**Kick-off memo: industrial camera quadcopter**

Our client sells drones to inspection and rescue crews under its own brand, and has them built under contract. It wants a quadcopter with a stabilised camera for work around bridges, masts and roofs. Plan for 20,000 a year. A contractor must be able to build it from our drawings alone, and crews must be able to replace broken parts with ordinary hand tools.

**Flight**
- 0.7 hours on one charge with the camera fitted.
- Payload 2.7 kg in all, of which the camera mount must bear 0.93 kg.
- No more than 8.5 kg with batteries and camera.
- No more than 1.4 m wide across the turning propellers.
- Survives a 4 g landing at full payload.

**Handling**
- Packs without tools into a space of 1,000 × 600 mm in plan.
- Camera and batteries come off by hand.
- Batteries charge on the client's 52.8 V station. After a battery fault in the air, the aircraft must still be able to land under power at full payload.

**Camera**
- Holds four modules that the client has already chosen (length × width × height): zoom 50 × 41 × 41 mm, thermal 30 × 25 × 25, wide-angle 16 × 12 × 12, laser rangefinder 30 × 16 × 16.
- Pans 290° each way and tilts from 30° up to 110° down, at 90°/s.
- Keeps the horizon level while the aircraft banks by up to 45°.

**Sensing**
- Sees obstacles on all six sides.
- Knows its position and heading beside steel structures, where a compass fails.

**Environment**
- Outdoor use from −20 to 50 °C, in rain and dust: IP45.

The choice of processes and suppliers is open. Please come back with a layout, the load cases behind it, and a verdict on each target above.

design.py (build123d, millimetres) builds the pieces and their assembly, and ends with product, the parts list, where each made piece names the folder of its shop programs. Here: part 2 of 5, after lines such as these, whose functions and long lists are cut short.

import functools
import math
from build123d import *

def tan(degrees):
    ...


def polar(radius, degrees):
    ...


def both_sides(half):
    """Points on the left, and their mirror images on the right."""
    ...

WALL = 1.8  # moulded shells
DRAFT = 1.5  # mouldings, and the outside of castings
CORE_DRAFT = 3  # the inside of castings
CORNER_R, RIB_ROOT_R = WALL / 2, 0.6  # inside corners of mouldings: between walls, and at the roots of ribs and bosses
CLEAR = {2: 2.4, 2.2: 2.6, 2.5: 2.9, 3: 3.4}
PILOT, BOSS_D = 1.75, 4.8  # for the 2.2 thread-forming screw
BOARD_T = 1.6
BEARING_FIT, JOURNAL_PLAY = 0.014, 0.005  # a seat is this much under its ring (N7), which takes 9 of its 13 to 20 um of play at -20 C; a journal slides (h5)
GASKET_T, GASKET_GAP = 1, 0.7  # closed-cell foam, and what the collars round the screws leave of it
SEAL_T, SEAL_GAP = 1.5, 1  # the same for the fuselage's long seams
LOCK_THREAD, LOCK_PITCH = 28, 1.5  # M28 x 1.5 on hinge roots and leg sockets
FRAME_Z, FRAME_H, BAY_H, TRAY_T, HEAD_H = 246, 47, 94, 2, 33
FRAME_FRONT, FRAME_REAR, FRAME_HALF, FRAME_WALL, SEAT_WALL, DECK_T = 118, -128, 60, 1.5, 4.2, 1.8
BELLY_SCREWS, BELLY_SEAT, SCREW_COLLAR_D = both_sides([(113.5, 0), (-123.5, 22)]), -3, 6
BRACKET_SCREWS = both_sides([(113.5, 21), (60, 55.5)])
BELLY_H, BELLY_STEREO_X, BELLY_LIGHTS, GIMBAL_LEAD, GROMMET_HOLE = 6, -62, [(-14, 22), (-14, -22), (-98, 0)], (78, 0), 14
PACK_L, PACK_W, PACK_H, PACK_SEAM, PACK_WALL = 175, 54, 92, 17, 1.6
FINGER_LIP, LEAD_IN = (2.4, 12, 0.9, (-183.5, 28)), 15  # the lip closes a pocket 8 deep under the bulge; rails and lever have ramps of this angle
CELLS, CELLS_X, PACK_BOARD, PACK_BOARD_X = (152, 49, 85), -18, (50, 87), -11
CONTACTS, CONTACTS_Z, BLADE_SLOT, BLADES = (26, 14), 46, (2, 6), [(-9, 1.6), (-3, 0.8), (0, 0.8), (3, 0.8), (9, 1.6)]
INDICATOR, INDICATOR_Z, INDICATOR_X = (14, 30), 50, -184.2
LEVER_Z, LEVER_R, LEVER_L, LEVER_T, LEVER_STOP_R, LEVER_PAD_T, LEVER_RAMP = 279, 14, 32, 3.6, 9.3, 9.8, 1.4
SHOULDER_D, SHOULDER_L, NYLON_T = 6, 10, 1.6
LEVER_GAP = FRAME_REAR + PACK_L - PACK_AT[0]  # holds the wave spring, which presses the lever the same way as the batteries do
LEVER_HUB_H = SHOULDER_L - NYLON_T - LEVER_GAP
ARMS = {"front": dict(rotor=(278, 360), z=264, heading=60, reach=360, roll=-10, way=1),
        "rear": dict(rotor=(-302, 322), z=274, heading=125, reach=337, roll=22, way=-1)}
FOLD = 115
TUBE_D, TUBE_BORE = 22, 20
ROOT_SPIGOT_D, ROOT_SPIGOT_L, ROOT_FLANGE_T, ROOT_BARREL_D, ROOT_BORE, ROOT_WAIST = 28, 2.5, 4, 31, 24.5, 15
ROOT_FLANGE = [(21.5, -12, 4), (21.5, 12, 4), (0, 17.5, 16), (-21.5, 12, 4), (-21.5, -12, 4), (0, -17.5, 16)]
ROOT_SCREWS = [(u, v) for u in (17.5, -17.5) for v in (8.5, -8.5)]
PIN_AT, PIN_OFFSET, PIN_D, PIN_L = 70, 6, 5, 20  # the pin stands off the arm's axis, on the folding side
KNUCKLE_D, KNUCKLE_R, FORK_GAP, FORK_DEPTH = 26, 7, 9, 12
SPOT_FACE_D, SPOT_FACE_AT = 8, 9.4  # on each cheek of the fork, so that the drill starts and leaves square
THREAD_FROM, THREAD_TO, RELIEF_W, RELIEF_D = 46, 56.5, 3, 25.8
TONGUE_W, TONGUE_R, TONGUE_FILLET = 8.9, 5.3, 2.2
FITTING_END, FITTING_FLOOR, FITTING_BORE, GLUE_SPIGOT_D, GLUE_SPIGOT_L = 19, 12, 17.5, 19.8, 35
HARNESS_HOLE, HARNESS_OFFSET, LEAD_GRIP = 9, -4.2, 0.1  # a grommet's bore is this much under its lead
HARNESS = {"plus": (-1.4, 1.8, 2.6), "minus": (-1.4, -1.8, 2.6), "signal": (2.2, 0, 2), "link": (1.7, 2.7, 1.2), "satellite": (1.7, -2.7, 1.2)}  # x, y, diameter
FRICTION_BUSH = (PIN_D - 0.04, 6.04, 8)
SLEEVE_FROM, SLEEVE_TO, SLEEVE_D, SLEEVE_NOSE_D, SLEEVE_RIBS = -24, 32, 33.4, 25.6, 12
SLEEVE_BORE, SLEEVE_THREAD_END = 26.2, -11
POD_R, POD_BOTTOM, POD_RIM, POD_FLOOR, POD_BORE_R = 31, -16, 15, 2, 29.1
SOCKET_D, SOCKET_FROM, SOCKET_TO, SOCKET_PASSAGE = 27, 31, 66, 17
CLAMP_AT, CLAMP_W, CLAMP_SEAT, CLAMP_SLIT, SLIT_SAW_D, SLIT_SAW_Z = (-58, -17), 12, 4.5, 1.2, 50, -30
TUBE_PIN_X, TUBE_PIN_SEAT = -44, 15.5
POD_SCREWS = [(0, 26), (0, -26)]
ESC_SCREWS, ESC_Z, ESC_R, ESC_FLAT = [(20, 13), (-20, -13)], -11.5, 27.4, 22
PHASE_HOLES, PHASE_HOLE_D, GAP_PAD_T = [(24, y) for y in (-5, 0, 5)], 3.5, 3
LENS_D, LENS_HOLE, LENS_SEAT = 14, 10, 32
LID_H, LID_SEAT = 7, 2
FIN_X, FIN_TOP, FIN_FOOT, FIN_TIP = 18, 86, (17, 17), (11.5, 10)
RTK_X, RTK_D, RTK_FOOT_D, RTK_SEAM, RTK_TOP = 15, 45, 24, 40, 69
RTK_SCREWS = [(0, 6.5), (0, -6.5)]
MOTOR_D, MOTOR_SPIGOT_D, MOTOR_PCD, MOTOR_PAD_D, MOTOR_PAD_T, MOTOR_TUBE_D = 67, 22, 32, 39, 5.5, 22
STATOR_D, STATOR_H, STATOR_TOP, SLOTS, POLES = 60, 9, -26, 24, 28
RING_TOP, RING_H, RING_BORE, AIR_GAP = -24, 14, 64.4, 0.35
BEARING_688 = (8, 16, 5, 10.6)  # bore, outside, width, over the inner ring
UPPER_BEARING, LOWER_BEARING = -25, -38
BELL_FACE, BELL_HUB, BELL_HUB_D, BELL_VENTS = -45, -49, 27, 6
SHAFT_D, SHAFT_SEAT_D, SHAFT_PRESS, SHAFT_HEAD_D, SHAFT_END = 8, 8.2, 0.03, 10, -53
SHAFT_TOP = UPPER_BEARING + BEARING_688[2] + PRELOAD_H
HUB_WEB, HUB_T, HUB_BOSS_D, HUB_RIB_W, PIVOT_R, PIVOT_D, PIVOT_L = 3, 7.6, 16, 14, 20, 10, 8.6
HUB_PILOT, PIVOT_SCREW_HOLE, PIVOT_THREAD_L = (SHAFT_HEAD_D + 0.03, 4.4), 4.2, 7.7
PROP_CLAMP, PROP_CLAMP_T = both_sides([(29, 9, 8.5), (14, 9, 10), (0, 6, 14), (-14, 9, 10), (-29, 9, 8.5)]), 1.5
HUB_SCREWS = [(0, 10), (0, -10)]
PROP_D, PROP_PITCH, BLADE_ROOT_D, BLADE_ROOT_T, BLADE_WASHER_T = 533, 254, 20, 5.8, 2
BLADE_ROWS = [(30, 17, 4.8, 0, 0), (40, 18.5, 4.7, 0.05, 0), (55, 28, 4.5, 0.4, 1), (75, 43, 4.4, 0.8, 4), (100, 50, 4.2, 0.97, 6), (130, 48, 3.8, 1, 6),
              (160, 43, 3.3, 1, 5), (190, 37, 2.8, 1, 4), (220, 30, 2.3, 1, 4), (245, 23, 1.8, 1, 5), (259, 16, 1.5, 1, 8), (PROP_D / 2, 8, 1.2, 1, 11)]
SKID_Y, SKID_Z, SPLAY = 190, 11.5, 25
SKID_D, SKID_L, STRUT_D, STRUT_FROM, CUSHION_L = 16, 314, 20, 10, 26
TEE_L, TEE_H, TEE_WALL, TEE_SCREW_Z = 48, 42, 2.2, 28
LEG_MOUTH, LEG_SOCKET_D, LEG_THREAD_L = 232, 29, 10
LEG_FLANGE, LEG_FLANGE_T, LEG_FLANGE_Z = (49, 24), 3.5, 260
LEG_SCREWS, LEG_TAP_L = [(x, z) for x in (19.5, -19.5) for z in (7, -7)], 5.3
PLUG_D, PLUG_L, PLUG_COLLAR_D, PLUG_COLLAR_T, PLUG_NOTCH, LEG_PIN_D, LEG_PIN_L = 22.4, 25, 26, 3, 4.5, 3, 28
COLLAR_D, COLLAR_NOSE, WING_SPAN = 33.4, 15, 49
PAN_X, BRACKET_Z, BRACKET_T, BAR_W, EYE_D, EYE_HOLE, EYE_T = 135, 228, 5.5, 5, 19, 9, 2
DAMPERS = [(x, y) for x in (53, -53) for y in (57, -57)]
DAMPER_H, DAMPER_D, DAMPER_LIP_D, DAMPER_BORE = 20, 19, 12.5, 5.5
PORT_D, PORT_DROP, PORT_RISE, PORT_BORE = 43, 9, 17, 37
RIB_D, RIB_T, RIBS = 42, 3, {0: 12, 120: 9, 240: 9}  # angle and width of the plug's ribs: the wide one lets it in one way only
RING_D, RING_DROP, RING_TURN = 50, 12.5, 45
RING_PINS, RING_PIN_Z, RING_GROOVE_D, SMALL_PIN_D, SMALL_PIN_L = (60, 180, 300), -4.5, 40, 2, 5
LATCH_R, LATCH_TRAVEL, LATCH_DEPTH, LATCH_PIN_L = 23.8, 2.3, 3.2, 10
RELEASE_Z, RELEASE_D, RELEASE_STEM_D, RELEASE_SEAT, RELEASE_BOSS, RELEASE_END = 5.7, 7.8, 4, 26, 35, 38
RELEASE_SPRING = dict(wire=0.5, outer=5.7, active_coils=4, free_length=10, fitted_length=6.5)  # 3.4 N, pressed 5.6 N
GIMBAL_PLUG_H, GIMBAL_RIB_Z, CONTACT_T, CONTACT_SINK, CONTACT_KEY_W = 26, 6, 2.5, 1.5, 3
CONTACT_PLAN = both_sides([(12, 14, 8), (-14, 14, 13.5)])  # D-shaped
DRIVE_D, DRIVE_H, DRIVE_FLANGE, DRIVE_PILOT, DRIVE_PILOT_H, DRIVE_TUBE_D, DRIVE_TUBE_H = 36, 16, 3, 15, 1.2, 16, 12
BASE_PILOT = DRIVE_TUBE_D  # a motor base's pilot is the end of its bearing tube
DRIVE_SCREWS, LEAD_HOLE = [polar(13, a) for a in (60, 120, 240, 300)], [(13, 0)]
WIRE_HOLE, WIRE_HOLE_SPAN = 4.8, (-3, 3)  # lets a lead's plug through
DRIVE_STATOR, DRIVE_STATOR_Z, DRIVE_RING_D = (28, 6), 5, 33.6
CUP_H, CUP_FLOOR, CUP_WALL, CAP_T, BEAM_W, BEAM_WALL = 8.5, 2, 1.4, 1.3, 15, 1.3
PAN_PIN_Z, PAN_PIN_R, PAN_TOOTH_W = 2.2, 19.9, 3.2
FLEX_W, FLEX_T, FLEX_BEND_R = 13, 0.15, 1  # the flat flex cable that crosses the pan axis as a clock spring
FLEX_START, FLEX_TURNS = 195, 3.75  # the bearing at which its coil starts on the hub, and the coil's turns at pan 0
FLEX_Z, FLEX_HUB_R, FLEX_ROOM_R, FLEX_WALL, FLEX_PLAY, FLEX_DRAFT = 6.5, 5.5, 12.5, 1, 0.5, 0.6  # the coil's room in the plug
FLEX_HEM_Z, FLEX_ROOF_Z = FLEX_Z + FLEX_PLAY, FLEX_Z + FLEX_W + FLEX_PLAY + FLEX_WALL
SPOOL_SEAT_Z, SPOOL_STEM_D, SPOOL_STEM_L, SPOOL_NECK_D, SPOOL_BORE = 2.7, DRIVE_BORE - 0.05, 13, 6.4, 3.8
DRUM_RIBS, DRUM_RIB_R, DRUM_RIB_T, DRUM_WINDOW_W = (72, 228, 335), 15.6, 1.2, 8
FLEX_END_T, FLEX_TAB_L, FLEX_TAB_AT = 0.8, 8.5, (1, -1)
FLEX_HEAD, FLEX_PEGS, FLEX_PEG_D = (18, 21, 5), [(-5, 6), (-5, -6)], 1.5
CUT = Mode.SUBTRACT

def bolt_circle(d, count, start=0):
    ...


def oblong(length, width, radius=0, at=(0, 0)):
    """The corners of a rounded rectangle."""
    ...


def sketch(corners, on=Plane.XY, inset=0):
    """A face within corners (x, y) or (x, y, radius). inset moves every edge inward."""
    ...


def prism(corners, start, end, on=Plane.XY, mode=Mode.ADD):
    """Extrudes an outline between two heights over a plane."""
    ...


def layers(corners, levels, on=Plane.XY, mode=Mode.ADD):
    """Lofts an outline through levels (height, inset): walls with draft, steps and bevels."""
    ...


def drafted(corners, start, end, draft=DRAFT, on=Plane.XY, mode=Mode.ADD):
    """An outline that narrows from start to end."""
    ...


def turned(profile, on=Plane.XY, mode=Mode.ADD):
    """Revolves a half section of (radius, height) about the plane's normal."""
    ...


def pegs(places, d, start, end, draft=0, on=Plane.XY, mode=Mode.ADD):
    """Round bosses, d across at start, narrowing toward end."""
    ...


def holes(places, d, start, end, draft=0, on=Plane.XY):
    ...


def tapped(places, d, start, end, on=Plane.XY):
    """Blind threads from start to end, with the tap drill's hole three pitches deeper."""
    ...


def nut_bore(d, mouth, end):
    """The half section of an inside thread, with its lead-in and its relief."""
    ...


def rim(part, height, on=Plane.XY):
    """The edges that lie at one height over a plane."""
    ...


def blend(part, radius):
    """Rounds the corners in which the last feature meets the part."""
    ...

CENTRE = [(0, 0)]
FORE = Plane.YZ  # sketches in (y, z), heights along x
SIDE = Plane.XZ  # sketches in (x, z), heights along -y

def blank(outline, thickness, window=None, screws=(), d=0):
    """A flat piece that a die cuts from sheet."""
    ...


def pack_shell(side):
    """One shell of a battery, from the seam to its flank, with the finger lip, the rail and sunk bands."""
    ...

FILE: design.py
def make_battery_case():
    with BuildPart() as case:
        pack_shell(-1)
        for x in (PACK_BOARD_X - 0.85, PACK_BOARD_X + BOARD_T + 0.85):  # guides for the board
            for z in (2.85, PACK_H - 2.85):
                drafted(oblong(1.6, 3.1, 0, (x, z)), 1.5 - PACK_W / 2, 4, 0.55, SIDE)
        prism(oblong(CONTACTS[0] + 7, CONTACTS[1] + 8, 4, (0, CONTACTS_Z)), -1, 0, FORE)  # a level land for the gasket
        prism(oblong(CONTACTS[0] + 0.6, CONTACTS[1] + 0.6, 2, (0, CONTACTS_Z)), 1, -3, FORE, CUT)
        prism(oblong(INDICATOR[0] + 0.3, INDICATOR[1] + 0.3, 3, (0, INDICATOR_Z)), INDICATOR_X, INDICATOR_X - 2, FORE, CUT)
        holes([(0, INDICATOR_Z)], 5, INDICATOR_X, INDICATOR_X + 3, on=FORE)
    return case.part


def make_battery_lid():
    with BuildPart() as lid:
        pack_shell(1)
        for x in (-20, -90, -160):  # tongues that set it on the case for welding
            for edge, inward in ((0, 1), (PACK_H, -1)):
                drafted(oblong(10, 1.8, 0, (x, edge + inward * (PACK_WALL + 0.4))), PACK_SEAM, PACK_W / 2 - 1.4, -1, SIDE)
                drafted(oblong(10, 1.2, 0, (x, edge + inward * (PACK_WALL + 0.7))), PACK_SEAM, PACK_SEAM - 2, 1, SIDE)
    return lid.part


def lever_ramp(edge=LEVER_R):
    """(x, z) of what is cut from the lever's leading edge, so that it pushes the batteries home."""
    foot = LEVER_R - LEVER_RAMP / tan(LEAD_IN)
    return [(foot, 0), (edge, 0), (edge, (edge - foot) * tan(LEAD_IN))]


def make_battery_lever():
    """z runs rearward from the face that holds the batteries, y up when it is locked."""
    with BuildPart() as lever:
        drafted([(LEVER_R, -LEVER_R, LEVER_R - 0.5), (LEVER_R, LEVER_L, 6), (-LEVER_R, LEVER_L, 6), (-LEVER_R, -LEVER_R, LEVER_R - 0.5)], 0, LEVER_T)
        pegs(CENTRE, 12.4, LEVER_T, LEVER_HUB_H, DRAFT)
        drafted(oblong(3, LEVER_L - 9, 1.4, (0, LEVER_L / 2 + 3)), LEVER_T, 13)
        prism(lever_ramp(), -LEVER_L, LEVER_R, SIDE, CUT)
        pegs([polar(11.6, 292)], 3.6, 0, 0.05 - LEVER_GAP, 10)  # the heel bears on the frame when the batteries push
        with BuildSketch():  # the stop pin's slot
            SlotArc(Edge.make_circle(LEVER_STOP_R, start_angle=180.6, end_angle=269.4), 3.2)
        extrude(amount=LEVER_T, mode=CUT)
        holes([polar(LEVER_STOP_R - 1, a) for a in (90, 0)], 2.6, 0, 0.6, 50)
        holes(CENTRE, SHOULDER_D + 0.15, 0, LEVER_HUB_H)
    return lever.part


# ---------------------------------------------------------------- arm hinges: z runs out along the arm, y along the pin
def make_hinge_root():
    barrel_end, nose = THREAD_FROM - RELIEF_W, PIN_AT + KNUCKLE_R
    spigot, crest, fork = ROOT_SPIGOT_D / 2 - 0.03, LOCK_THREAD / 2, PIN_AT - FORK_DEPTH
    with BuildPart() as root:
        drafted(ROOT_FLANGE, 0, ROOT_FLANGE_T, CORE_DRAFT)
        turned([(0, -ROOT_SPIGOT_L), (spigot - 0.5, -ROOT_SPIGOT_L), (spigot, 0.5 - ROOT_SPIGOT_L), (spigot, ROOT_FLANGE_T), *root_barrel(barrel_end),
                (RELIEF_D / 2, barrel_end), (RELIEF_D / 2, THREAD_FROM), (crest, THREAD_FROM), (crest, THREAD_TO - 1), (KNUCKLE_D / 2, THREAD_TO),
                (KNUCKLE_D / 2, nose - 0.5), (KNUCKLE_D / 2 - 0.5, nose), (0, nose)])
        turned(root_bore(), mode=CUT)
        prism(oblong(2 * KNUCKLE_D, FORK_GAP), fork, nose, mode=CUT)
        with BuildSketch(SIDE):  # the corner that the fitting rolls round
            with Locations((PIN_OFFSET, PIN_AT)):
                Rectangle(2 * KNUCKLE_R, 2 * KNUCKLE_R, align=Align.MIN)
                Circle(KNUCKLE_R - 0.02, mode=CUT)
        extrude(amount=KNUCKLE_D, both=True, mode=CUT)
        for side in (1, -1):
            holes([(PIN_OFFSET, PIN_AT)], SPOT_FACE_D, side * SPOT_FACE_AT, side * KNUCKLE_D, on=SIDE)
        holes([(PIN_OFFSET, PIN_AT)], PIN_D - 0.02, -KNUCKLE_D, KNUCKLE_D, on=SIDE)
        holes(ROOT_SCREWS, CLEAR[3], 0, ROOT_FLANGE_T)
    return root.part


def root_barrel(end):
    """The cast outside of the root, from the flange up to end."""
    return [(ROOT_BARREL_D / 2, ROOT_FLANGE_T), (ROOT_BARREL_D / 2 - (end - ROOT_FLANGE_T) * tan(1.2), end)]


def root_bore():
    """The cored way for the harness, which opens into the fork."""
    mouth, step, waist, nose = -ROOT_SPIGOT_L - 1, THREAD_TO - 5, PIN_AT - FORK_DEPTH + 1, PIN_AT + KNUCKLE_R + 1
    return [(0, mouth), (ROOT_BORE / 2, mouth), (ROOT_BORE / 2 - (step - mouth) * tan(1.7), step, 3), (ROOT_WAIST / 2, waist), (ROOT_WAIST / 2 + (nose - waist) * tan(2), nose), (0, nose)]


def harness_bores(start, end):
    for x, y, d in HARNESS.values():  # a knife cut leads to each bore, so that the grommet is laid round the finished harness
        holes([(x, y)], d - LEAD_GRIP, start, end)


def make_harness_grommet():
    """Grips each lead in the root, and keeps rain from the hinge out of the fuselage."""
    r = ROOT_BORE / 2 + 0.35
    with BuildPart() as grommet:
        turned([(0, -2), (r, -2), (r - 0.15, 3), (r - 0.8, 4), (r - 2, 4), (r - 2.4, 0, 0.8), (5.6, 0, 0.8), (5.2, 2), (0, 2)])
        harness_bores(-2, 2)
    return grommet.part


def make_tube_grommet():
    """Shuts the tube's outer end, and is squeezed against the shoulder in the motor mount; z = 0 at that end."""
    r = TUBE_BORE / 2 + 0.3
    with BuildPart() as grommet:
        turned([(0, -0.4), (r, -0.4), (r - 0.1, 2.8), (r - 0.7, 3.6), (0, 3.6)])
        harness_bores(-0.4, 3.6)
    return grommet.part


def fitting_shoulder(stock=0):
    """What is cut away on each side of the tongue: the stop face for flight, and the bevel that stops the fold."""
    knee = PIN_OFFSET - KNUCKLE_R * tan((FOLD - 90) / 2)
    edge = KNUCKLE_D / 2 + 2
    return [(-edge, KNUCKLE_R - stock), (knee, KNUCKLE_R - stock), (edge, KNUCKLE_R - stock + (edge - knee) * tan(FOLD - 90)), (edge, -edge), (-edge, -edge)]


def fitting_tongue(stock=0):
    """What is cut away round the tongue."""
    edge, face, r = KNUCKLE_D / 2 + 2, KNUCKLE_R - 0.5 - stock, TONGUE_R + stock
    return [(-edge, face), (PIN_OFFSET - r, face, TONGUE_FILLET), (PIN_OFFSET - r, -r, r - 0.3), (PIN_OFFSET + r, -r, r - 0.3), (PIN_OFFSET + r, face, TONGUE_FILLET), (edge, face),
            (edge, -edge), (-edge, -edge)]


def fitting_profile():
    end, spigot, r = FITTING_END + GLUE_SPIGOT_L, GLUE_SPIGOT_D / 2, KNUCKLE_D / 2
    return [(spigot - 0.5, end), (spigot, end - 0.5), (spigot, FITTING_END), (r - 0.5, FITTING_END), (r, FITTING_END - 0.5), (r, -TONGUE_R - 0.5)]


def make_arm_fitting():
    """z = 0 at the pin. The spigot is bonded into the carbon tube."""
    outside = fitting_profile()
    with BuildPart() as fitting:
        turned([*outside, (0, outside[-1][1]), (0, outside[0][1])])
        prism(fitting_tongue(), -KNUCKLE_D, KNUCKLE_D, SIDE, CUT)
        for side in (1, -1):
            prism(fitting_shoulder(), side * TONGUE_W / 2, side * KNUCKLE_D, SIDE, CUT)
        holes(CENTRE, FITTING_BORE, FITTING_FLOOR, outside[0][1])
        holes([(HARNESS_OFFSET, 0)], HARNESS_HOLE, 0, FITTING_FLOOR)
        holes([(PIN_OFFSET, 0)], round(FRICTION_BUSH[1]), -TONGUE_W, TONGUE_W, on=SIDE)
    return fitting.part


def lock_sleeve_moulding():
    bore, neck = SLEEVE_BORE / 2, TUBE_D / 2 + 0.25
    with BuildPart() as sleeve:
        turned([(0, SLEEVE_FROM), (SLEEVE_D / 2, SLEEVE_FROM), (SLEEVE_D / 2 - 1, FITTING_END - 4, 20), (SLEEVE_NOSE_D / 2, SLEEVE_TO), (0, SLEEVE_TO)])
        pegs(bolt_circle(SLEEVE_D - 1.6, SLEEVE_RIBS), 3.4, SLEEVE_FROM, 4, 2)
        turned([(0, SLEEVE_FROM), (bore - 0.2, SLEEVE_FROM), (bore - 0.8, FITTING_END), (neck + 0.05, FITTING_END), (neck - 0.12, SLEEVE_TO), (0, SLEEVE_TO)], mode=CUT)
    return sleeve.part


def make_lock_sleeve():
    """Screws onto the root and pulls on the fitting's collar, which draws the stop faces together."""
    with BuildPart() as sleeve:
        add(lock_sleeve_moulding())
        holes(CENTRE, SLEEVE_BORE, SLEEVE_FROM, FITTING_END)
        turned(nut_bore(LOCK_THREAD, SLEEVE_FROM, SLEEVE_THREAD_END), mode=CUT)
    return sleeve.part


def arm_tube(arm):
    length = ARMS[arm]["reach"] - PIN_AT - FITTING_END - SOCKET_FROM
    with BuildPart() as tube:  # z = 0 at the outer end, x toward the pin screw
        pegs(CENTRE, TUBE_D, 0, length)
        holes(CENTRE, TUBE_BORE, 0, length)
        holes([(0, -TUBE_PIN_X - SOCKET_FROM)], 3.2, 0, TUBE_D, on=FORE)
    return tube.part


def make_front_arm_tube():
    return arm_tube("front")


def make_rear_arm_tube():
    return arm_tube("rear")


# ---------------------------------------------------------------- motor pods: z = 0 on the tube's axis, x outward
def pod_room(mode):
    floor = POD_BOTTOM + POD_FLOOR
    turned([(0, floor), (POD_BORE_R - 1, floor, 1.5), (POD_BORE_R, POD_RIM), (0, POD_RIM)], Plane.XY.rotated((0, 0, 50)), mode)


@functools.cache
def motor_mount_casting():
    floor, (clamp_x, clamp_z) = POD_BOTTOM + POD_FLOOR, CLAMP_AT
    with BuildPart() as mount:
        turned([(0, POD_BOTTOM), (POD_R + POD_BOTTOM * tan(CORE_DRAFT), POD_BOTTOM, 1.5), (POD_R, 0), (POD_R - POD_RIM * tan(DRAFT), POD_RIM), (0, POD_RIM)], Plane.XY.rotated((0, 0, 50)))
        turned([(0, -20), (SOCKET_D / 2, -20), (SOCKET_D / 2, 1 - SOCKET_TO), (SOCKET_D / 2 - 0.8, -SOCKET_TO), (0, -SOCKET_TO)], FORE)
        drafted(oblong(6.7, CLAMP_W, 1, (clamp_x, 0.9)), -9, clamp_z - 4.6, DRAFT)
        pegs([(TUBE_PIN_X, 0)], 8.6, 8, TUBE_PIN_SEAT, CORE_DRAFT)
        turned([(0, 27), (LENS_D / 2 + 1.5, 27), (LENS_D / 2 + 0.5, LENS_SEAT), (0, LENS_SEAT)], FORE)
        drafted(oblong(10, 2.4, 0.5, (0, POD_R - 1.2)), 0, -2)  # the land for the gate
        pod_room(CUT)
        pegs(POD_SCREWS, 6.8, POD_RIM, floor - 0.3, -0.9)
        pegs(ESC_SCREWS, 6, floor, ESC_Z, 5)
        turned([(0, -24), (SOCKET_PASSAGE / 2 - 0.4, -24), (SOCKET_PASSAGE / 2, -SOCKET_FROM), (TUBE_D / 2 - 1, -SOCKET_FROM), (TUBE_D / 2 - 0.3, -SOCKET_TO), (0, -SOCKET_TO)], FORE, CUT)
    return mount.part


def make_motor_mount():
    floor = POD_BOTTOM + POD_FLOOR
    with BuildPart() as mount:
        add(motor_mount_casting())
        holes(CENTRE, TUBE_D + 0.05, -SOCKET_TO, -SOCKET_FROM, on=FORE)
        prism(oblong(2 * SLIT_SAW_D, SLIT_SAW_D, SLIT_SAW_D / 2, (CLAMP_AT[0] - SLIT_SAW_D / 2, SLIT_SAW_Z)), -CLAMP_SLIT / 2, CLAMP_SLIT / 2, SIDE, CUT)
        holes([CLAMP_AT], 3, 0, -CLAMP_W, on=SIDE)
        holes([CLAMP_AT], CLEAR[3], 0, CLAMP_W, on=SIDE)
        holes([CLAMP_AT], 7, CLAMP_SEAT, CLAMP_W, on=SIDE)
        holes([(TUBE_PIN_X, 0)], 3, 5, TUBE_PIN_SEAT)
        holes(CENTRE, LENS_HOLE, 26, LENS_SEAT, on=FORE)
        holes(CENTRE, MOTOR_SPIGOT_D, POD_BOTTOM, floor)
        holes(bolt_circle(MOTOR_PCD, 4), CLEAR[3], POD_BOTTOM, floor)
        holes(PHASE_HOLES, PHASE_HOLE_D, POD_BOTTOM, floor)
        holes(ESC_SCREWS, 2, POD_BOTTOM, ESC_Z)
        tapped(POD_SCREWS, 2.5, POD_RIM, POD_RIM - 5)
    return mount.part


def make_phase_grommet():
    """Lines and seals the three holes through which the motor's leads leave the pod; z = 0 on the pod's floor."""
    (x, _), pitch = PHASE_HOLES[1], PHASE_HOLES[2][1]
    with BuildPart() as grommet:
        prism(oblong(4.8, 2 * pitch + 4.8, 2.3, (x, 0)), 0, 1)
        for at in PHASE_HOLES:
            turned([(0, 0), (PHASE_HOLE_D / 2 + 0.2, 0), (PHASE_HOLE_D / 2 + 0.12, -3.6), (PHASE_HOLE_D / 2 - 0.15, -4.1), (0, -4.1)], Plane((*at, 0)))
        holes(PHASE_HOLES, 2, 1, -4.1)
    return grommet.part


POD_GASKET = (oblong(2 * POD_R - 1, 2 * POD_R - 1, POD_R - 0.6), GASKET_T, oblong(54, 43, 20), POD_SCREWS, 5.2)


def make_pod_gasket():
    return blank(*POD_GASKET)


def pod_lid(ribs=()):
    """The lid that both pod covers start from; z = 0 on the mount's rim. ribs: their outlines under the roof."""
    edge, roof = POD_R - POD_RIM * tan(DRAFT), LID_H - WALL
    with BuildPart(mode=Mode.PRIVATE) as room:
        whole = turned([(0, 0), (edge - WALL, 0), (edge - WALL - 0.45, roof), (0, roof)])
        for outline in ribs:
            drafted(outline, roof, 0, 1, mode=CUT)
        if ribs:
            fillet([corner for corner in room.edges() if corner.bounding_box().size.Z > 1 and abs(corner.center().Y) > 1], 2 * RIB_ROOT_R)
        fillet(rim(room, roof), RIB_ROOT_R if ribs else 0.8)
        add(whole.split(Plane.XY.offset(GASKET_T + 0.2), Keep.BOTTOM))
    turned([(0, GASKET_GAP), (edge, GASKET_GAP), (edge - 0.6, LID_H, 2.5), (0, LID_H)])
    add(room.part, mode=CUT)
    pegs(POD_SCREWS, 7.6, GASKET_GAP, roof + 0.2, -DRAFT)
    pegs(POD_SCREWS, 5, 0, GASKET_GAP)
    holes(POD_SCREWS, 5.2, LID_SEAT, LID_H, -DRAFT)
    holes(POD_SCREWS, CLEAR[2.5], 0, LID_SEAT)


def fin_sections(inset, foot, top):
    """The antenna fin at two heights over the rim."""
    sizes = [[a + (b - a) * (z - LID_H) / (FIN_TOP - POD_RIM - LID_H) for a, b in zip(FIN_FOOT, FIN_TIP)] for z in (foot, top)]
    return [sketch(oblong(length, width, 0.3 * width, (FIN_X, 0)), Plane.XY.offset(z), inset) for (length, width), z in zip(sizes, (foot, top))]

def make_front_pod_cover():
    top, (length, width), rib = FIN_TOP - POD_RIM, FIN_FOOT, 1.3
    ribs = [*[oblong(2 * POD_R, rib, 0, (0, side * (width / 2 + 0.2))) for side in (1, -1)], oblong(rib, 2 * POD_R, 0, (FIN_X - length / 2 - 0.2, 0))]
    with BuildPart() as cover:
        pod_lid(ribs)  # they lead a knock on the fin into the skirt
        loft(fin_sections(0, LID_H - 0.5, top), ruled=True)
        blend(cover, 0.8)
        fillet(rim(cover, top), 2.5)
        loft(fin_sections(1.4, LID_H - WALL - 0.5, top - WALL), ruled=True, mode=CUT)
        fillet(rim(cover, top - WALL), CORNER_R)
    return cover.part


def make_rear_pod_cover():
    with BuildPart() as cover:
        pod_lid()
        holes([(RTK_X + x, y) for x, y in RTK_SCREWS], CLEAR[2.2], 0, LID_H)
        holes([(RTK_X, 0)], 5, 0, LID_H)
    return cover.part


def make_antenna_cup():
    """z = 0 on the pod cover."""
    top, edge, foot = RTK_SEAM - POD_RIM - LID_H, RTK_D / 2, RTK_FOOT_D / 2
    with BuildPart() as cup:
        turned([(0, 0), (foot, 0), (foot + 1, 4, 4), (edge - 0.2, top - 4, 4), (edge, top), (edge - 1.5, top, 0.5), (edge - 1.55, top + 2), (edge - 2.55, top + 2),
                (edge - 2.7, top - 3.8, 2), (foot - 0.7, 4.9, 4), (foot - 1.4, WALL, CORNER_R), (0, WALL)])
        pegs(RTK_SCREWS, BOSS_D, top, 1, -0.7)
        blend(cup, RIB_ROOT_R)
        holes(RTK_SCREWS, PILOT, 0, 7)
        holes(CENTRE, 5, 0, WALL)
    return cup.part


def make_antenna_cap():
    top, edge = RTK_TOP - RTK_SEAM, RTK_D / 2
    with BuildPart() as cap:
        turned([(edge, 0), (edge - 1.2, top, 6), (0, top), (0, top - 1.45), (edge - 2.6, top - 1.45, 4.6), (edge - 1.4, 0, 0.5)])
    return cap.part


def make_light_lens():
    """z = 0 on the wall that it is bonded into."""
    plug = LENS_HOLE / 2 - 0.06
    with BuildPart() as lens:
        turned([(plug, -1.6), (plug, 0), (LENS_D / 2, 0), (LENS_D / 2 - 0.05, 1.1), (plug + 0.3, 1.5), (plug - 0.3, 4.5, 2.5), (0, 4.5), (0, 3), (plug - 1.6, 3, 1.5), (plug - 1.3, -1.6)])
    return lens.part


# ---------------------------------------------------------------- rotors, in the pod's coordinates
def make_motor_base():
    seat, width = BEARING_688[1] - BEARING_FIT, BEARING_688[2]
    top, pad, spigot, tube = POD_BOTTOM, POD_BOTTOM - MOTOR_PAD_T, MOTOR_SPIGOT_D / 2 - 0.03, MOTOR_TUBE_D / 2 - 0.02
    with BuildPart() as base:
        turned([(0, top + 1.5), (spigot - 0.4, top + 1.5), (spigot, top + 1.1), (spigot, top), *motor_base_skirt(top), (tube + 1.5, pad), (tube + 1.3, STATOR_TOP),
                (tube, STATOR_TOP), (tube, LOWER_BEARING + 0.5), (tube - 0.5, LOWER_BEARING), (0, LOWER_BEARING)])
        turned([(0, top + 1.5), (seat / 2 + 0.4, top + 1.5), (seat / 2, top + 1.1), (seat / 2, UPPER_BEARING), (seat / 2 - 1, UPPER_BEARING), (seat / 2 - 1, LOWER_BEARING + width),
                (seat / 2, LOWER_BEARING + width), (seat / 2, LOWER_BEARING + 0.4), (seat / 2 + 0.4, LOWER_BEARING), (0, LOWER_BEARING)], mode=CUT)
        holes(bolt_circle(MOTOR_PCD, 4), 3, top, pad)
        holes(PHASE_HOLES, PHASE_HOLE_D, top, pad)
    return base.part


def motor_base_skirt(top):
    """The cast outline from the outer edge to the screw pad: the skirt keeps rain off the windings."""
    edge, hem, web, pad = MOTOR_D / 2, RING_TOP + 1, POD_BOTTOM - 1.6, POD_BOTTOM - MOTOR_PAD_T
    return [(edge - 3.5 - (top - POD_BOTTOM), top), (edge - 0.2, POD_BOTTOM - 3.3), (edge, hem), (edge - 1.4, hem), (edge - 1.7, POD_BOTTOM - 4), (edge - 4.1, web),
            (MOTOR_PAD_D / 2 + 0.4, web, 1), (MOTOR_PAD_D / 2, pad)]


def bell_dish():
    """The cast outline of the bell, outside and inside, from the hub outward."""
    edge, joint = MOTOR_D / 2, RING_TOP - RING_H
    return ([(BELL_HUB_D / 2, BELL_HUB), (BELL_HUB_D / 2 + 0.4, BELL_FACE, 1), (edge - 6, BELL_FACE, 3), (edge, joint - 2)],
            [(7, BELL_FACE + 2, 1), (edge - 6.8, BELL_FACE + 2, 2), (edge - 3, joint - 1.6), (edge - 2.7, joint + 2)])


def bell_vents():
    for k in range(BELL_VENTS):
        turn = 360 * k / BELL_VENTS
        drafted([(*polar(r, turn + a), 2) for r, a in ((17, -19), (26.5, -22), (26.5, 22), (17, 19))], BELL_FACE + 2.5, BELL_FACE - 0.5, 6, mode=CUT)


def make_motor_bell():
    joint, spigot, (outside, inside) = RING_TOP - RING_H, RING_BORE / 2 - 0.02, bell_dish()
    with BuildPart() as bell:
        turned([(0, BELL_HUB), *outside, (MOTOR_D / 2, joint), (spigot, joint), (spigot, joint + 1.7), (spigot - 0.3, joint + 2), *inside[::-1], (5.2, LOWER_BEARING), (0, LOWER_BEARING)])
        bell_vents()
        holes(CENTRE, SHAFT_SEAT_D, BELL_HUB, LOWER_BEARING)
        holes(HUB_SCREWS, 3, BELL_HUB, BELL_FACE + 2)
    return bell.part


def motor_shaft_steps():
    """(diameter, from, to): the journal, the seat that is pressed into the bell, and the head that stops it there and centres the propeller."""
    return [(SHAFT_D - JOURNAL_PLAY, SHAFT_TOP, LOWER_BEARING - 1), (SHAFT_SEAT_D + SHAFT_PRESS, LOWER_BEARING - 1, BELL_HUB), (SHAFT_HEAD_D, BELL_HUB, SHAFT_END)]


def make_motor_shaft():
    with BuildPart() as shaft:
        for step in motor_shaft_steps():
            pegs(CENTRE, *step)
        chamfer(rim(shaft, SHAFT_TOP) + rim(shaft, SHAFT_END), 0.4)
        tapped(CENTRE, 4, SHAFT_TOP, SHAFT_TOP - 7)
    return shaft.part


def wound_stator(d, height, bore, slots, coil):
    """A bought lamination stack with its coils; z = 0 under the stack."""
    yoke, shoe, gap = 0.34 * d, 0.48 * d, math.pi * d / slots
    with BuildPart() as stator:
        pegs(CENTRE, 2 * yoke, 0, height)
        with BuildSketch():
            Circle(d / 2)
            Circle(shoe, mode=CUT)
            with PolarLocations(d / 2, slots, 180 / slots):
                Rectangle(d / 8, 0.2 * gap, mode=CUT)
            with PolarLocations((yoke + shoe) / 2, slots):
                Rectangle(shoe - yoke + 0.6, 0.3 * gap)
        extrude(amount=height)
        with BuildSketch(Plane.XY.offset(-coil)):
            with PolarLocations((yoke + shoe) / 2, slots):
                Rectangle(shoe - yoke - 0.8, 0.62 * gap)
        extrude(amount=height + 2 * coil)
        holes(CENTRE, bore, 0, height)
    return stator.part


def magnet_ring(d, bore, height, inside, magnets, poles):
    """A bought steel ring with its magnets, which reach from magnets[0] to magnets[1]."""
    with BuildPart() as ring:
        with BuildSketch(Plane.XY.offset(magnets[0])):
            Circle((d + bore) / 4)
            Circle(inside / 2, mode=CUT)
            with PolarLocations(bore / 2, poles):
                Rectangle(d / 6, 0.6 * inside / poles, mode=CUT)
        extrude(amount=magnets[1] - magnets[0])
        turned([(bore / 2, 0), (d / 2, 0), (d / 2, height), (bore / 2, height)])
    return ring.part


def make_rotor_stator():
    return wound_stator(STATOR_D, STATOR_H, MOTOR_TUBE_D, SLOTS, 3)


def make_rotor_magnet_ring():
    return magnet_ring(MOTOR_D, RING_BORE, RING_H, STATOR_D + 2 * AIR_GAP, (2.5, 12.5), POLES)


PIVOTS = bolt_circle(2 * PIVOT_R, 2)


def propeller_hub_casting(stock=0):
    """z = 0 on the bell's hub. Each blade pulls with up to 1 kN: it turns on a post, whose end the clamp ties to the other one."""
    tip, side = PIVOT_R + HUB_BOSS_D / 2 + 1, HUB_BOSS_D / 2 - 0.5
    with BuildPart() as hub:
        layers([(tip, -side, 8.5), (tip, side, 8.5), (0, 15.5, 14), (-tip, side, 8.5), (-tip, -side, 8.5), (0, -15.5, 14)], [(z, -z * tan(CORE_DRAFT)) for z in (stock, -HUB_WEB)])
        pegs(PIVOTS, HUB_BOSS_D, -HUB_WEB, -HUB_T - stock, CORE_DRAFT)
        drafted(oblong(2 * PIVOT_R, HUB_RIB_W), -HUB_WEB, 0.2 - HUB_T, CORE_DRAFT)
        pegs(PIVOTS, PIVOT_D + 3 * stock, -HUB_T, -HUB_T - PIVOT_L - stock, 4 * stock)
        for side in (1, -1):
            layers(oblong(16, 5.4, 2.6, (side * (PIVOT_R - 5), 0)), [(z, -z * tan(CORE_DRAFT)) for z in (stock, -HUB_PILOT[1])], mode=CUT)
        holes(CENTRE, SHAFT_HEAD_D - 1.5, stock, 0.4 - HUB_PILOT[1], CORE_DRAFT)
        holes(PIVOTS, 3, -HUB_T - PIVOT_L - stock, -HUB_T, 2)
    return hub.part


def make_propeller_hub():
    end = -HUB_T - PIVOT_L
    with BuildPart() as hub:
        add(propeller_hub_casting())
        holes(CENTRE, HUB_PILOT[0], 0, -HUB_PILOT[1])
        holes(HUB_SCREWS, CLEAR[3], 0, -HUB_WEB)
        tapped(PIVOTS, 4, end, end + PIVOT_THREAD_L)
    return hub.part


def make_propeller_clamp():
    """Its waist lets the hub's screws and their key by."""
    return blank(PROP_CLAMP, PROP_CLAMP_T, None, PIVOTS, PIVOT_SCREW_HOLE)


def blade_chord(row):
    """Leading and trailing edge (y, z) of one row of a blade that runs toward +x."""
    radius, chord, _, share, sweep = row
    y, z = polar(chord / 2, share * math.degrees(math.atan(PROP_PITCH / (2 * math.pi * radius))))
    return (y - sweep, z - sweep * z / y), (-y - sweep, -z - sweep * z / y)


def blade_section(row):
    """A cambered aerofoil with a blunt trailing edge, which grows oval toward the root."""
    (nose_y, nose_z), (tail_y, tail_z) = blade_chord(row)
    radius, chord, thick, share, _ = row
    tail = 0.4 + 0.2 * thick * (1 - share)
    points = []
    for k in range(-8, 9):
        s = (1 - math.cos(math.pi * k / 9)) / (1 - math.cos(math.pi * 8 / 9))
        half = 1.3 * (thick - 0.7 * tail) * math.sqrt(s) * (1 - s) + tail * s
        camber = 0.14 * share * chord * s * (1 - s)
        points.append(Vector(radius - PIVOT_R, nose_y + (tail_y - nose_y) * s, nose_z + (tail_z - nose_z) * s + camber + math.copysign(half, k)))
    return Face(Wire([Edge.make_spline(points, parameters=list(range(17))), Edge.make_line(points[-1], points[0])]))


@functools.cache
def make_ccw_blade():
    """The origin lies on the pivot, in the middle of the root."""
    r, half = BLADE_ROOT_D / 2, BLADE_ROOT_T / 2
    with BuildPart() as blade:
        loft([blade_section(row) for row in BLADE_ROWS])
        layers([(r + 4, -r, 2), (r + 4, r, 2), (-r, r, r - 0.5), (-r, -r, r - 0.5)], [(-half, 0.15), (0, 0), (half, 0.15)])
        holes(CENTRE, PIVOT_D + 0.25, -half, half)
    return blade.part


def make_cw_blade():
    with BuildPart() as blade:
        mirror(make_ccw_blade(), Plane.XZ)
    return blade.part


# ---------------------------------------------------------------- legs: z runs up the strut, x along the skid, y outward
LEG = Pos(0, SKID_Y, SKID_Z) * Rot(SPLAY, 0, 0)
# the frame's flank as the socket sees it from its mouth: z outward, y upward
LEG_SEAT = Plane((LEG * Pos(0, 0, LEG_MOUTH)).inverse() * Plane((0, FRAME_HALF, LEG_FLANGE_Z), x_dir=(-1, 0, 0), z_dir=(0, 1, 0)).location)
LEG_SOCKET_TOP = LEG_SEAT.from_local_coords((0, LEG_FLANGE[1] / 2, LEG_FLANGE_T)).Z
LEG_PIN_Z = PLUG_L - PLUG_NOTCH + LEG_PIN_D / 2 + 0.5


@functools.cache
def leg_socket_casting():
    top, r = LEG_SOCKET_TOP, LEG_SOCKET_D / 2
    with BuildPart() as core:
        turned([(0, -1), (PLUG_D / 2 - 0.2, -1), (PLUG_D / 2 - 1.2, top - 2.5, 1.5), (0, top - 2.5)])
        split(bisect_by=LEG_SEAT.offset(2.5))
    with BuildPart() as socket:
        turned([(0, 0), (r, 0), (r + top * tan(1), top), (0, top)])
        split(bisect_by=LEG_SEAT)
        drafted(oblong(LEG_FLANGE[0], LEG_FLANGE[1] + 10, 4, (0, 5)), 0, LEG_FLANGE_T, 6, LEG_SEAT)
        split(bisect_by=Plane.XY.offset(top), keep=Keep.BOTTOM)
        add(core.part, mode=CUT)
    return socket.part


def make_leg_socket():
    crest, relief = LOCK_THREAD / 2, LEG_THREAD_L + RELIEF_W
    with BuildPart() as socket:
        add(leg_socket_casting())
        turned([(crest - 1, 0), (crest, 1), (crest, LEG_THREAD_L), (RELIEF_D / 2, LEG_THREAD_L), (RELIEF_D / 2, relief), (crest + 3, relief), (crest + 3, 0)], mode=CUT)
        turned([(0, 0), (PLUG_D / 2 + 0.55, 0), (PLUG_D / 2 + 0.05, 0.5), (PLUG_D / 2 + 0.05, PLUG_L + 1), (0, PLUG_L + 1)], mode=CUT)
        holes([(0, LEG_PIN_Z)], LEG_PIN_D - 0.02, -LEG_PIN_L, LEG_PIN_L, on=FORE)
        holes(LEG_SCREWS, CLEAR[3], 0, LEG_FLANGE_T, on=LEG_SEAT)
    return socket.part


def make_leg_plug():
    """z = 0 at the socket's mouth. The notch takes the socket's cross pin."""
    r, bore, end = PLUG_D / 2, STRUT_D / 2 + 0.08, PLUG_L - PLUG_NOTCH - 1.5
    with BuildPart() as plug:
        turned([(bore + 0.4, -PLUG_COLLAR_T), (PLUG_COLLAR_D / 2, -PLUG_COLLAR_T), (PLUG_COLLAR_D / 2, 0), (r, 0), (r, PLUG_L - 0.6), (r - 0.6, PLUG_L), (8, PLUG_L), (8, end), (bore, end), (bore, 0.4 - PLUG_COLLAR_T)])
        prism(oblong(2 * PLUG_D, LEG_PIN_D + 0.2), PLUG_L - PLUG_NOTCH, PLUG_L, mode=CUT)
    return plug.part


def leg_collar_moulding():
    r, top, neck, bore = COLLAR_D / 2, LEG_THREAD_L + 1, STRUT_D / 2 + 0.3, LOCK_THREAD / 2 - 1
    with BuildPart() as collar:
        turned([(0, top), (r, top), (r - 0.5, -PLUG_COLLAR_T - 1.5, 2), (neck + 3, -PLUG_COLLAR_T - 4, 2), (neck + 2, -COLLAR_NOSE), (0, -COLLAR_NOSE)])
        drafted(oblong(WING_SPAN, 3.6, 1.7), top, -2, 2)
        turned([(0, top), (bore, top), (bore - 0.25, -PLUG_COLLAR_T), (neck + 0.15, -PLUG_COLLAR_T), (neck, -COLLAR_NOSE), (0, -COLLAR_NOSE)], mode=CUT)
    return collar.part


def make_leg_collar():
    with BuildPart() as collar:
        add(leg_collar_moulding())
        turned(nut_bore(LOCK_THREAD, LEG_THREAD_L + 1, -PLUG_COLLAR_T), mode=CUT)
    return collar.part


TEE_SCREW_SEATS = [(TEE_SCREW_Z, STRUT_D / 2 + 4.5), (0, SKID_D / 2 + 4.5)]  # height, and reach of the boss


def leg_tee_moulding():
    skid, strut, half = SKID_D / 2 + 0.03, STRUT_D / 2 + 0.03, TEE_L / 2
    barrel = [(0, -half), (skid + TEE_WALL - 0.3, -half), (skid + TEE_WALL + 0.4, 0, 200), (skid + TEE_WALL - 0.3, half), (0, half)]
    with BuildPart() as pockets:  # they core out the shoulders under the strut's end
        pegs(CENTRE, STRUT_D - 1.6, STRUT_FROM, STRUT_FROM - 3, 15)
        fillet(rim(pockets, STRUT_FROM - 3), RIB_ROOT_R)
        turned(barrel, FORE, CUT)
    with BuildPart() as tee:
        turned([(0, 2), (skid, 2), (strut + TEE_WALL + 0.3, STRUT_FROM, 6), (strut + TEE_WALL - 0.2, TEE_H), (0, TEE_H)])
        turned(barrel, FORE)
        blend(tee, TEE_WALL / 2)
        for z, reach in TEE_SCREW_SEATS:
            pegs([(0, z)], BOSS_D + 0.6, reach, 7, -CORE_DRAFT, SIDE)
            blend(tee, RIB_ROOT_R)
        add(pockets.part, mode=CUT)
        turned([(0, -half), (skid + 0.24, -half), (skid, 0), (skid + 0.24, half), (0, half)], FORE, CUT)
        turned([(0, STRUT_FROM), (strut, STRUT_FROM, RIB_ROOT_R), (strut + 0.32, TEE_H), (0, TEE_H)], mode=CUT)
    return tee.part


def make_leg_tee():
    with BuildPart() as tee:
        add(leg_tee_moulding())
        holes([(0, z) for z, _ in TEE_SCREW_SEATS], PILOT, 5, STRUT_D, on=SIDE)
    return tee.part


def make_leg_strut():
    with BuildPart() as tube:
        end = LEG_MOUTH + PLUG_L - PLUG_NOTCH - 1.5
        turned([(STRUT_D / 2 - 1.25, STRUT_FROM), (STRUT_D / 2 - 0.5, STRUT_FROM), (STRUT_D / 2, STRUT_FROM + 0.5), (STRUT_D / 2, end), (STRUT_D / 2 - 1.25, end)])
        holes([(0, TEE_SCREW_Z)], 2.4, 0, STRUT_D, on=SIDE)
    return tube.part


def make_skid_tube():
    with BuildPart() as tube:
        pegs(CENTRE, SKID_D, -SKID_L / 2, SKID_L / 2, on=FORE)
        holes(CENTRE, SKID_D - 2.5, -SKID_L / 2, SKID_L / 2, on=FORE)
        holes(CENTRE, 2.4, 0, SKID_D, on=SIDE)
    return tube.part


def make_skid_cushion():
    """z = 0 at the tube's end."""
    bore, mouth = 0.97 * SKID_D / 2, 3 - CUSHION_L
    with BuildPart() as cushion:
        turned([(0, 0), (bore, 0), (bore, mouth), (bore + 1.8, mouth), (SKID_Z, mouth + 12, 8), (SKID_Z, 3, 2.5), (0, 3)])
    return cushion.part


# ---------------------------------------------------------------- gimbal mount: the origin lies on the pan axis, under each plate
def bars(ends, height):
    """Ribs of a cast truss, each between two points."""
    for a, b in ends:
        run = Vector(*b) - Vector(*a)
        drafted(oblong(run.length + BAR_W - 1, BAR_W, BAR_W / 2 - 0.4), 0, height, 4, Plane((Vector(*a) + Vector(*b)) / 2, x_dir=run, z_dir=(0, 0, 1)))


def damper_eyes(height):
    pegs(DAMPERS, EYE_D, 0, height, 4)
    holes(DAMPERS, DAMPER_LIP_D + 1.5, EYE_T, height + 3, -12)
    holes(DAMPERS, EYE_HOLE, 0, EYE_T)


def bracket_posts():
    return [(x - PAN_X, y) for x, y in BRACKET_SCREWS]


@functools.cache
def gimbal_bracket_casting():
    (eye_x, eye_y), top, (front_post, side_post) = DAMPERS[0], FRAME_Z - BRACKET_Z, bracket_posts()[:2]
    knee, tie = (front_post[0], 39), (18, 48.5)
    left = [(side_post, (-eye_x, eye_y)), ((-eye_x, eye_y), knee), (knee, (eye_x, eye_y))]
    with BuildPart() as bracket:
        bars([[(x, side * y) for x, y in bar] for bar in left for side in (1, -1)], BRACKET_T)
        bars([(at, (at[0], -at[1])) for at in (knee, tie)], BRACKET_T - 0.5)
        damper_eyes(BRACKET_T + 0.3)
        pegs(bracket_posts(), 10.6, 0, top - SEAL_GAP, 2)
        pegs(bracket_posts(), SCREW_COLLAR_D, top - SEAL_GAP, top, 2)
        holes(bracket_posts(), 7.4, 0, top + BELLY_SEAT, 2.5)
    return bracket.part


def make_gimbal_bracket():
    with BuildPart() as bracket:
        add(gimbal_bracket_casting())
        holes(bracket_posts(), CLEAR[3], 0, FRAME_Z - BRACKET_Z)
    return bracket.part


def make_damper():
    """A hollow ball with a button at each end; z = 0 in its middle."""
    seat, neck, lip, r, bore = DAMPER_H / 2, EYE_HOLE / 2, DAMPER_LIP_D / 2, DAMPER_D / 2, DAMPER_BORE / 2
    outside = [(r, 4.2, 5), (lip - 0.6, seat - 2.2), (lip, seat - 1.2), (lip, seat), (neck, seat), (neck, seat + EYE_T), (lip, seat + EYE_T), (lip, seat + EYE_T + 0.8), (neck, seat + EYE_T + 2.2)]
    inside = [(bore, seat + EYE_T + 2.2), (bore, seat - 2.6), (r - 2, 3.2, 3)]
    with BuildPart() as damper:
        turned(both_sides(outside + inside))
    return damper.part


def bearing_plane(angle):
    """The level plane with its x turned to that bearing."""
    return Plane.XY.rotated((0, 0, angle))


def radial(angle, height):
    """The plane on the axis whose z runs outward at that bearing."""
    return Plane((0, 0, height), x_dir=(*polar(1, angle + 90), 0), z_dir=(*polar(1, angle), 0))


RELEASE = radial(0, RELEASE_Z)
RING_GROOVE = (RING_PIN_Z - SMALL_PIN_D / 2, RING_PIN_Z + SMALL_PIN_D / 2 + 0.2)


@functools.cache
def damping_plate_casting(stock=0):
    barrel, bore, roof, boss = PORT_D / 2, PORT_BORE / 2, PORT_RISE - 2, RELEASE_Z
    with BuildPart() as plate:
        bars([(at, (-at[0], -at[1])) for at in DAMPERS[:2]], BRACKET_T - 1)
        damper_eyes(BRACKET_T - 0.7)
        turned([(0, -PORT_DROP), (barrel + 0.6 * stock, -PORT_DROP), (barrel + 1.4 * stock, 0), (barrel + 2, 0), (barrel + 1.8, 2), (bore + 1.6, 6), (bore + 1.1, PORT_RISE, 2), (0, PORT_RISE)], bearing_plane(90))
        prism([(boss + 0.2, -boss), (boss - 0.1, boss, 5), (0.1 - boss, boss, 5), (-boss - 0.2, -boss)], bore - 1, RELEASE_BOSS, RELEASE)
        turned([(0, -PORT_DROP), (bore, -PORT_DROP), (bore - 0.65, roof - CONTACT_SINK, 0.6), (0, roof - CONTACT_SINK)], bearing_plane(90), CUT)
        layers(CONTACT_PLAN, [(roof - CONTACT_SINK, -0.15), (roof, -0.07)], mode=CUT)
        for angle, width in RIBS.items():  # notches that clock the plug's ribs
            prism(oblong(10, width + 0.3, 0, (barrel - 2, 0)), -PORT_DROP, RIB_T - 0.8 - PORT_DROP, bearing_plane(angle), CUT)
        holes(CENTRE, GROMMET_HOLE, roof, PORT_RISE)
        holes(CENTRE, RELEASE_D + 0.1, RELEASE_SEAT, RELEASE_BOSS, -DRAFT, RELEASE)
        drafted(oblong(LATCH_TRAVEL + SMALL_PIN_D, SMALL_PIN_D + 0.15, 0.6, (LATCH_R - LATCH_TRAVEL / 2, 0)), RELEASE_Z - 1.2, -PORT_DROP, -1, mode=CUT)
    return plate.part


def make_damping_plate():
    (low, high), floor = RING_GROOVE, RING_GROOVE_D / 2
    with BuildPart() as plate:
        add(damping_plate_casting())
        turned([(floor, low), (PORT_D, low), (PORT_D, high), (floor, high)], mode=CUT)
        holes(CENTRE, RELEASE_STEM_D, PORT_BORE / 2 - 2, RELEASE_SEAT, on=RELEASE)
    return plate.part


@functools.cache
def gimbal_lock_ring_casting():
    """A bayonet ring that hangs on the port by three pins. The plug's ribs pass the gaps in its flange, and an eighth of a turn lifts them into their notches."""
    r, bore, seat, top = RING_D / 2, PORT_D / 2 + 0.1, -PORT_DROP - 1, -0.3
    with BuildPart() as flange:
        turned([(PORT_BORE / 2, -RING_DROP), (bore + 1, -RING_DROP), (bore + 1, seat), (PORT_BORE / 2 + 0.1, seat)])
        for angle, width in RIBS.items():
            edge = width / 2 + 0.3
            drafted(oblong(6, 2 * edge, 1.3, (RIB_D / 2 - 3.1, 0)), seat, -RING_DROP, 1, bearing_plane(angle - RING_TURN), CUT)
            prism([(edge - 1.4, seat), (edge + 2.8, seat), (edge - 1.4, seat - 4.2 * tan(LEAD_IN))], 0, r, radial(angle - RING_TURN, 0), CUT)
    with BuildPart() as ring:
        turned([(bore + 0.2, top), (r - 0.2, top), (r - 0.1, -LATCH_DEPTH), (r - 0.5, -RING_DROP, 1.5), (bore, -RING_DROP)])
        pegs(bolt_circle(RING_D - 1.8, 24, 7.5), 2.6, -LATCH_DEPTH, 2 - RING_DROP, 2)
        prism(oblong(3.6, 1.5, 0, (0, r - 0.5)), -LATCH_DEPTH, 1.3 - LATCH_DEPTH)  # the land for the gate
        add(flange.part)
        with BuildSketch(Plane.XY.offset(top)):  # the latch pin runs here while the button is pressed, and springs out into the notch
            SlotArc(Edge.make_circle(LATCH_R - LATCH_TRAVEL, start_angle=0.3 - RING_TURN, end_angle=-0.3), SMALL_PIN_D + 0.35)
            with Locations((LATCH_R, 0)):
                Rectangle(5, SMALL_PIN_D + 0.25)
        extrude(amount=-LATCH_DEPTH - top, mode=CUT)
    return ring.part


def make_gimbal_lock_ring():
    with BuildPart() as ring:
        add(gimbal_lock_ring_casting())
        for angle in RING_PINS:
            holes(CENTRE, SMALL_PIN_D - 0.02, PORT_D / 2, RING_D / 2, on=radial(angle, RING_PIN_Z))
    return ring.part


def release_button_profile():
    """From the stem's end; z runs out from the pan axis."""
    stem, r, end, neck = RELEASE_STEM_D / 2 - 0.03, RELEASE_D / 2, LATCH_R - 2.4, RELEASE_SEAT + RELEASE_SPRING["fitted_length"]
    return [(stem - 0.3, end), (stem, end + 0.3), (stem, neck), (r, neck), (r, RELEASE_END)]


def make_release_button():
    outside = release_button_profile()
    with BuildPart() as button:
        turned([*outside, (0, RELEASE_END), (0, outside[0][1])])
        holes([(0, LATCH_R)], SMALL_PIN_D - 0.02, -RELEASE_STEM_D, RELEASE_STEM_D, on=SIDE)
    return button.part


# ---------------------------------------------------------------- gimbal
@functools.cache
def gimbal_plug_casting():
    """z = 0 on the pan motor."""
    r, top = DRIVE_D / 2, GIMBAL_PLUG_H
    with BuildPart() as plug:
        turned([(0, 0), (r, 0), (r + 0.3, GIMBAL_RIB_Z), (r - 0.3, top), (0, top)])
        for angle, width in RIBS.items():
            prism(oblong(5, width, 1, (RIB_D / 2 - 2.9, 0)), GIMBAL_RIB_Z, GIMBAL_RIB_Z + RIB_T, bearing_plane(angle))
        drafted(oblong(6, CONTACT_KEY_W + 0.2, 0, (r, 0)), top, top - CONTACT_SINK, 2, mode=CUT)  # clocks the contacts
        turned([(0, CUP_FLOOR), (r - 2.3, CUP_FLOOR, 0.6), (r - 1.7, top), (0, top)], mode=CUT)
    return plug.part


def drive_holes(on, depth=CUP_FLOOR, d=CLEAR[2], pilot=DRIVE_PILOT):
    """The pilot and screw holes for a gimbal motor, from its seat inward."""
    holes(CENTRE, pilot, 0, depth, on=on)
    holes(DRIVE_SCREWS, d, 0, depth, on=on)


def make_gimbal_plug():
    with BuildPart() as plug:
        add(gimbal_plug_casting())
        drive_holes(Plane.XY, pilot=BASE_PILOT)
        holes(LEAD_HOLE, WIRE_HOLE, 0, CUP_FLOOR + 1)
        r, end = SMALL_PIN_D / 2 - 0.01, PAN_PIN_R - SMALL_PIN_L - 0.6
        turned([(0, PAN_PIN_R), (r, PAN_PIN_R), (r, end), (0, end - r * tan(31))], radial(180, PAN_PIN_Z), CUT)
    return plug.part


def make_pan_stop_ring():
    """Rides round the pan motor; z = 0 on the arm's beam. Its upper tooth meets the plug's pin after half a turn, and the beam its lower tooth after another."""
    bore, top = DRIVE_D / 2 + 0.2, DRIVE_H + PAN_PIN_Z - 0.8
    with BuildPart() as ring:
        turned([(bore + 0.17, 0), (bore + 1.7, 0), (bore + 1.53, top), (bore, top)], bearing_plane(90))
        drafted(oblong(1.4, PAN_TOOTH_W, 0, (bore + 0.9, 0)), 0, -3.5, 1)
        drafted(oblong(1.4, PAN_TOOTH_W, 0, (bore + 0.73, 0)), top, top + 2.2, 1)
    return ring.part


def make_flex_spool():
    """Turns with the pan shaft: its stem is bonded in the bore, down to the shoulder that stands on the encoder's magnet. The flex winds on its hub. z = 0 on the pan motor."""
    hub, flange, stem, neck, bore, lean = FLEX_HUB_R, FLEX_ROOM_R + FLEX_WALL / 2, SPOOL_STEM_D / 2, SPOOL_NECK_D / 2, SPOOL_BORE / 2, tan(FLEX_DRAFT)
    top, under, tip, end, root = FLEX_Z + FLEX_W, FLEX_Z - FLEX_WALL, SPOOL_SEAT_Z - SPOOL_STEM_L, stem - SPOOL_STEM_L * lean, FLEX_WALL / 2
    slot, tab_y = FLEX_END_T + 0.2, FLEX_TAB_AT[1]
    with BuildPart() as spool:
        turned([(bore, tip), (end - 0.2, tip), (end, tip + 0.6), (stem, SPOOL_SEAT_Z), (neck, SPOOL_SEAT_Z), (neck + 0.05, under, root), (flange, under), (flange - 0.02, FLEX_Z),
                (hub, FLEX_Z, root / 2), (hub - FLEX_W * lean, top), (hub - FLEX_WALL, top), (hub - FLEX_WALL - FLEX_W * lean, FLEX_Z, root), (bore + (FLEX_Z - tip) * lean, FLEX_Z, FLEX_WALL)], bearing_plane(90))
        drafted(oblong(hub, slot, 0, (hub + FLEX_WALL, tab_y)), FLEX_Z, top, -FLEX_DRAFT, mode=CUT)  # holds the flex's tab
        drafted(oblong(hub, slot + FLEX_BEND_R, 0, (-hub - FLEX_WALL / 2, tab_y - FLEX_BEND_R / 2)), FLEX_Z, top, -FLEX_DRAFT, mode=CUT)  # here the flex bends out onto the hub
    return spool.part


DRUM_WINDOW = radial(FLEX_START + 360 * FLEX_TURNS + 10, 0)


def drum_window():
    """The outline of the gap through which the flex leaves the drum. It is open at the hem, so the drum goes down over the wound coil."""
    ceiling, half = FLEX_ROOF_Z - FLEX_WALL, DRUM_WINDOW_W / 2
    mouth = half + FLEX_W * tan(4)
    return [(mouth, FLEX_HEM_Z), (half, ceiling), (-half, ceiling), (-mouth, FLEX_HEM_Z)]


def make_flex_drum():
    """Bounds the coil as it unwinds. Three ribs centre it in the plug and end under the contacts; two of their feet stand beside the motor's screws and clock it. z = 0 on the pan motor."""
    room, r, lean, ceiling = FLEX_ROOM_R, FLEX_ROOM_R + FLEX_WALL, FLEX_W * tan(FLEX_DRAFT), FLEX_ROOF_Z - FLEX_WALL
    rib = lambda inner: oblong(DRUM_RIB_R - inner, DRUM_RIB_T, 0, ((DRUM_RIB_R + inner) / 2, 0))
    with BuildPart() as drum:
        turned([(0, FLEX_ROOF_Z), (r, FLEX_ROOF_Z, 1.5 * FLEX_WALL), (r + lean, FLEX_HEM_Z), (room + lean, FLEX_HEM_Z), (room, ceiling, FLEX_WALL / 2), (0, ceiling)])
        for angle in DRUM_RIBS:
            drafted(rib(r - FLEX_WALL / 2), FLEX_HEM_Z, GIMBAL_PLUG_H - CONTACT_SINK - FLEX_PLAY, FLEX_DRAFT, bearing_plane(angle))
            drafted(rib(r), FLEX_HEM_Z, CUP_FLOOR, FLEX_DRAFT, bearing_plane(angle))
        turned([(DRUM_RIB_R - 0.6, CUP_FLOOR), (DRUM_RIB_R + 0.2, CUP_FLOOR), (DRUM_RIB_R + 0.2, CUP_FLOOR + 1.2)], mode=CUT)  # lead-in
        prism(drum_window(), room - 2, r + 1, DRUM_WINDOW, CUT)
        pegs(FLEX_PEGS, FLEX_PEG_D, FLEX_ROOF_Z, FLEX_ROOF_Z + 2 * FLEX_END_T, 10)
    return drum.part


def drive_base_profile():
    """Outside from the tube's end, and outside from the pilot's end."""
    r, tube, pilot = DRIVE_D / 2, DRIVE_TUBE_D / 2 - 0.02, BASE_PILOT / 2 - 0.02
    return ([(tube - 0.3, DRIVE_TUBE_H), (tube, DRIVE_TUBE_H - 0.3), (tube, DRIVE_STATOR_Z), (tube + 1, DRIVE_STATOR_Z), (tube + 1, DRIVE_FLANGE), (r - 1.6, DRIVE_FLANGE), (r - 1.6, 1.7), (r, 1.7)],
            [(pilot - 0.3, -DRIVE_PILOT_H), (pilot, 0.3 - DRIVE_PILOT_H), (pilot, 0), (r - 0.3, 0), (r, 0.3)])
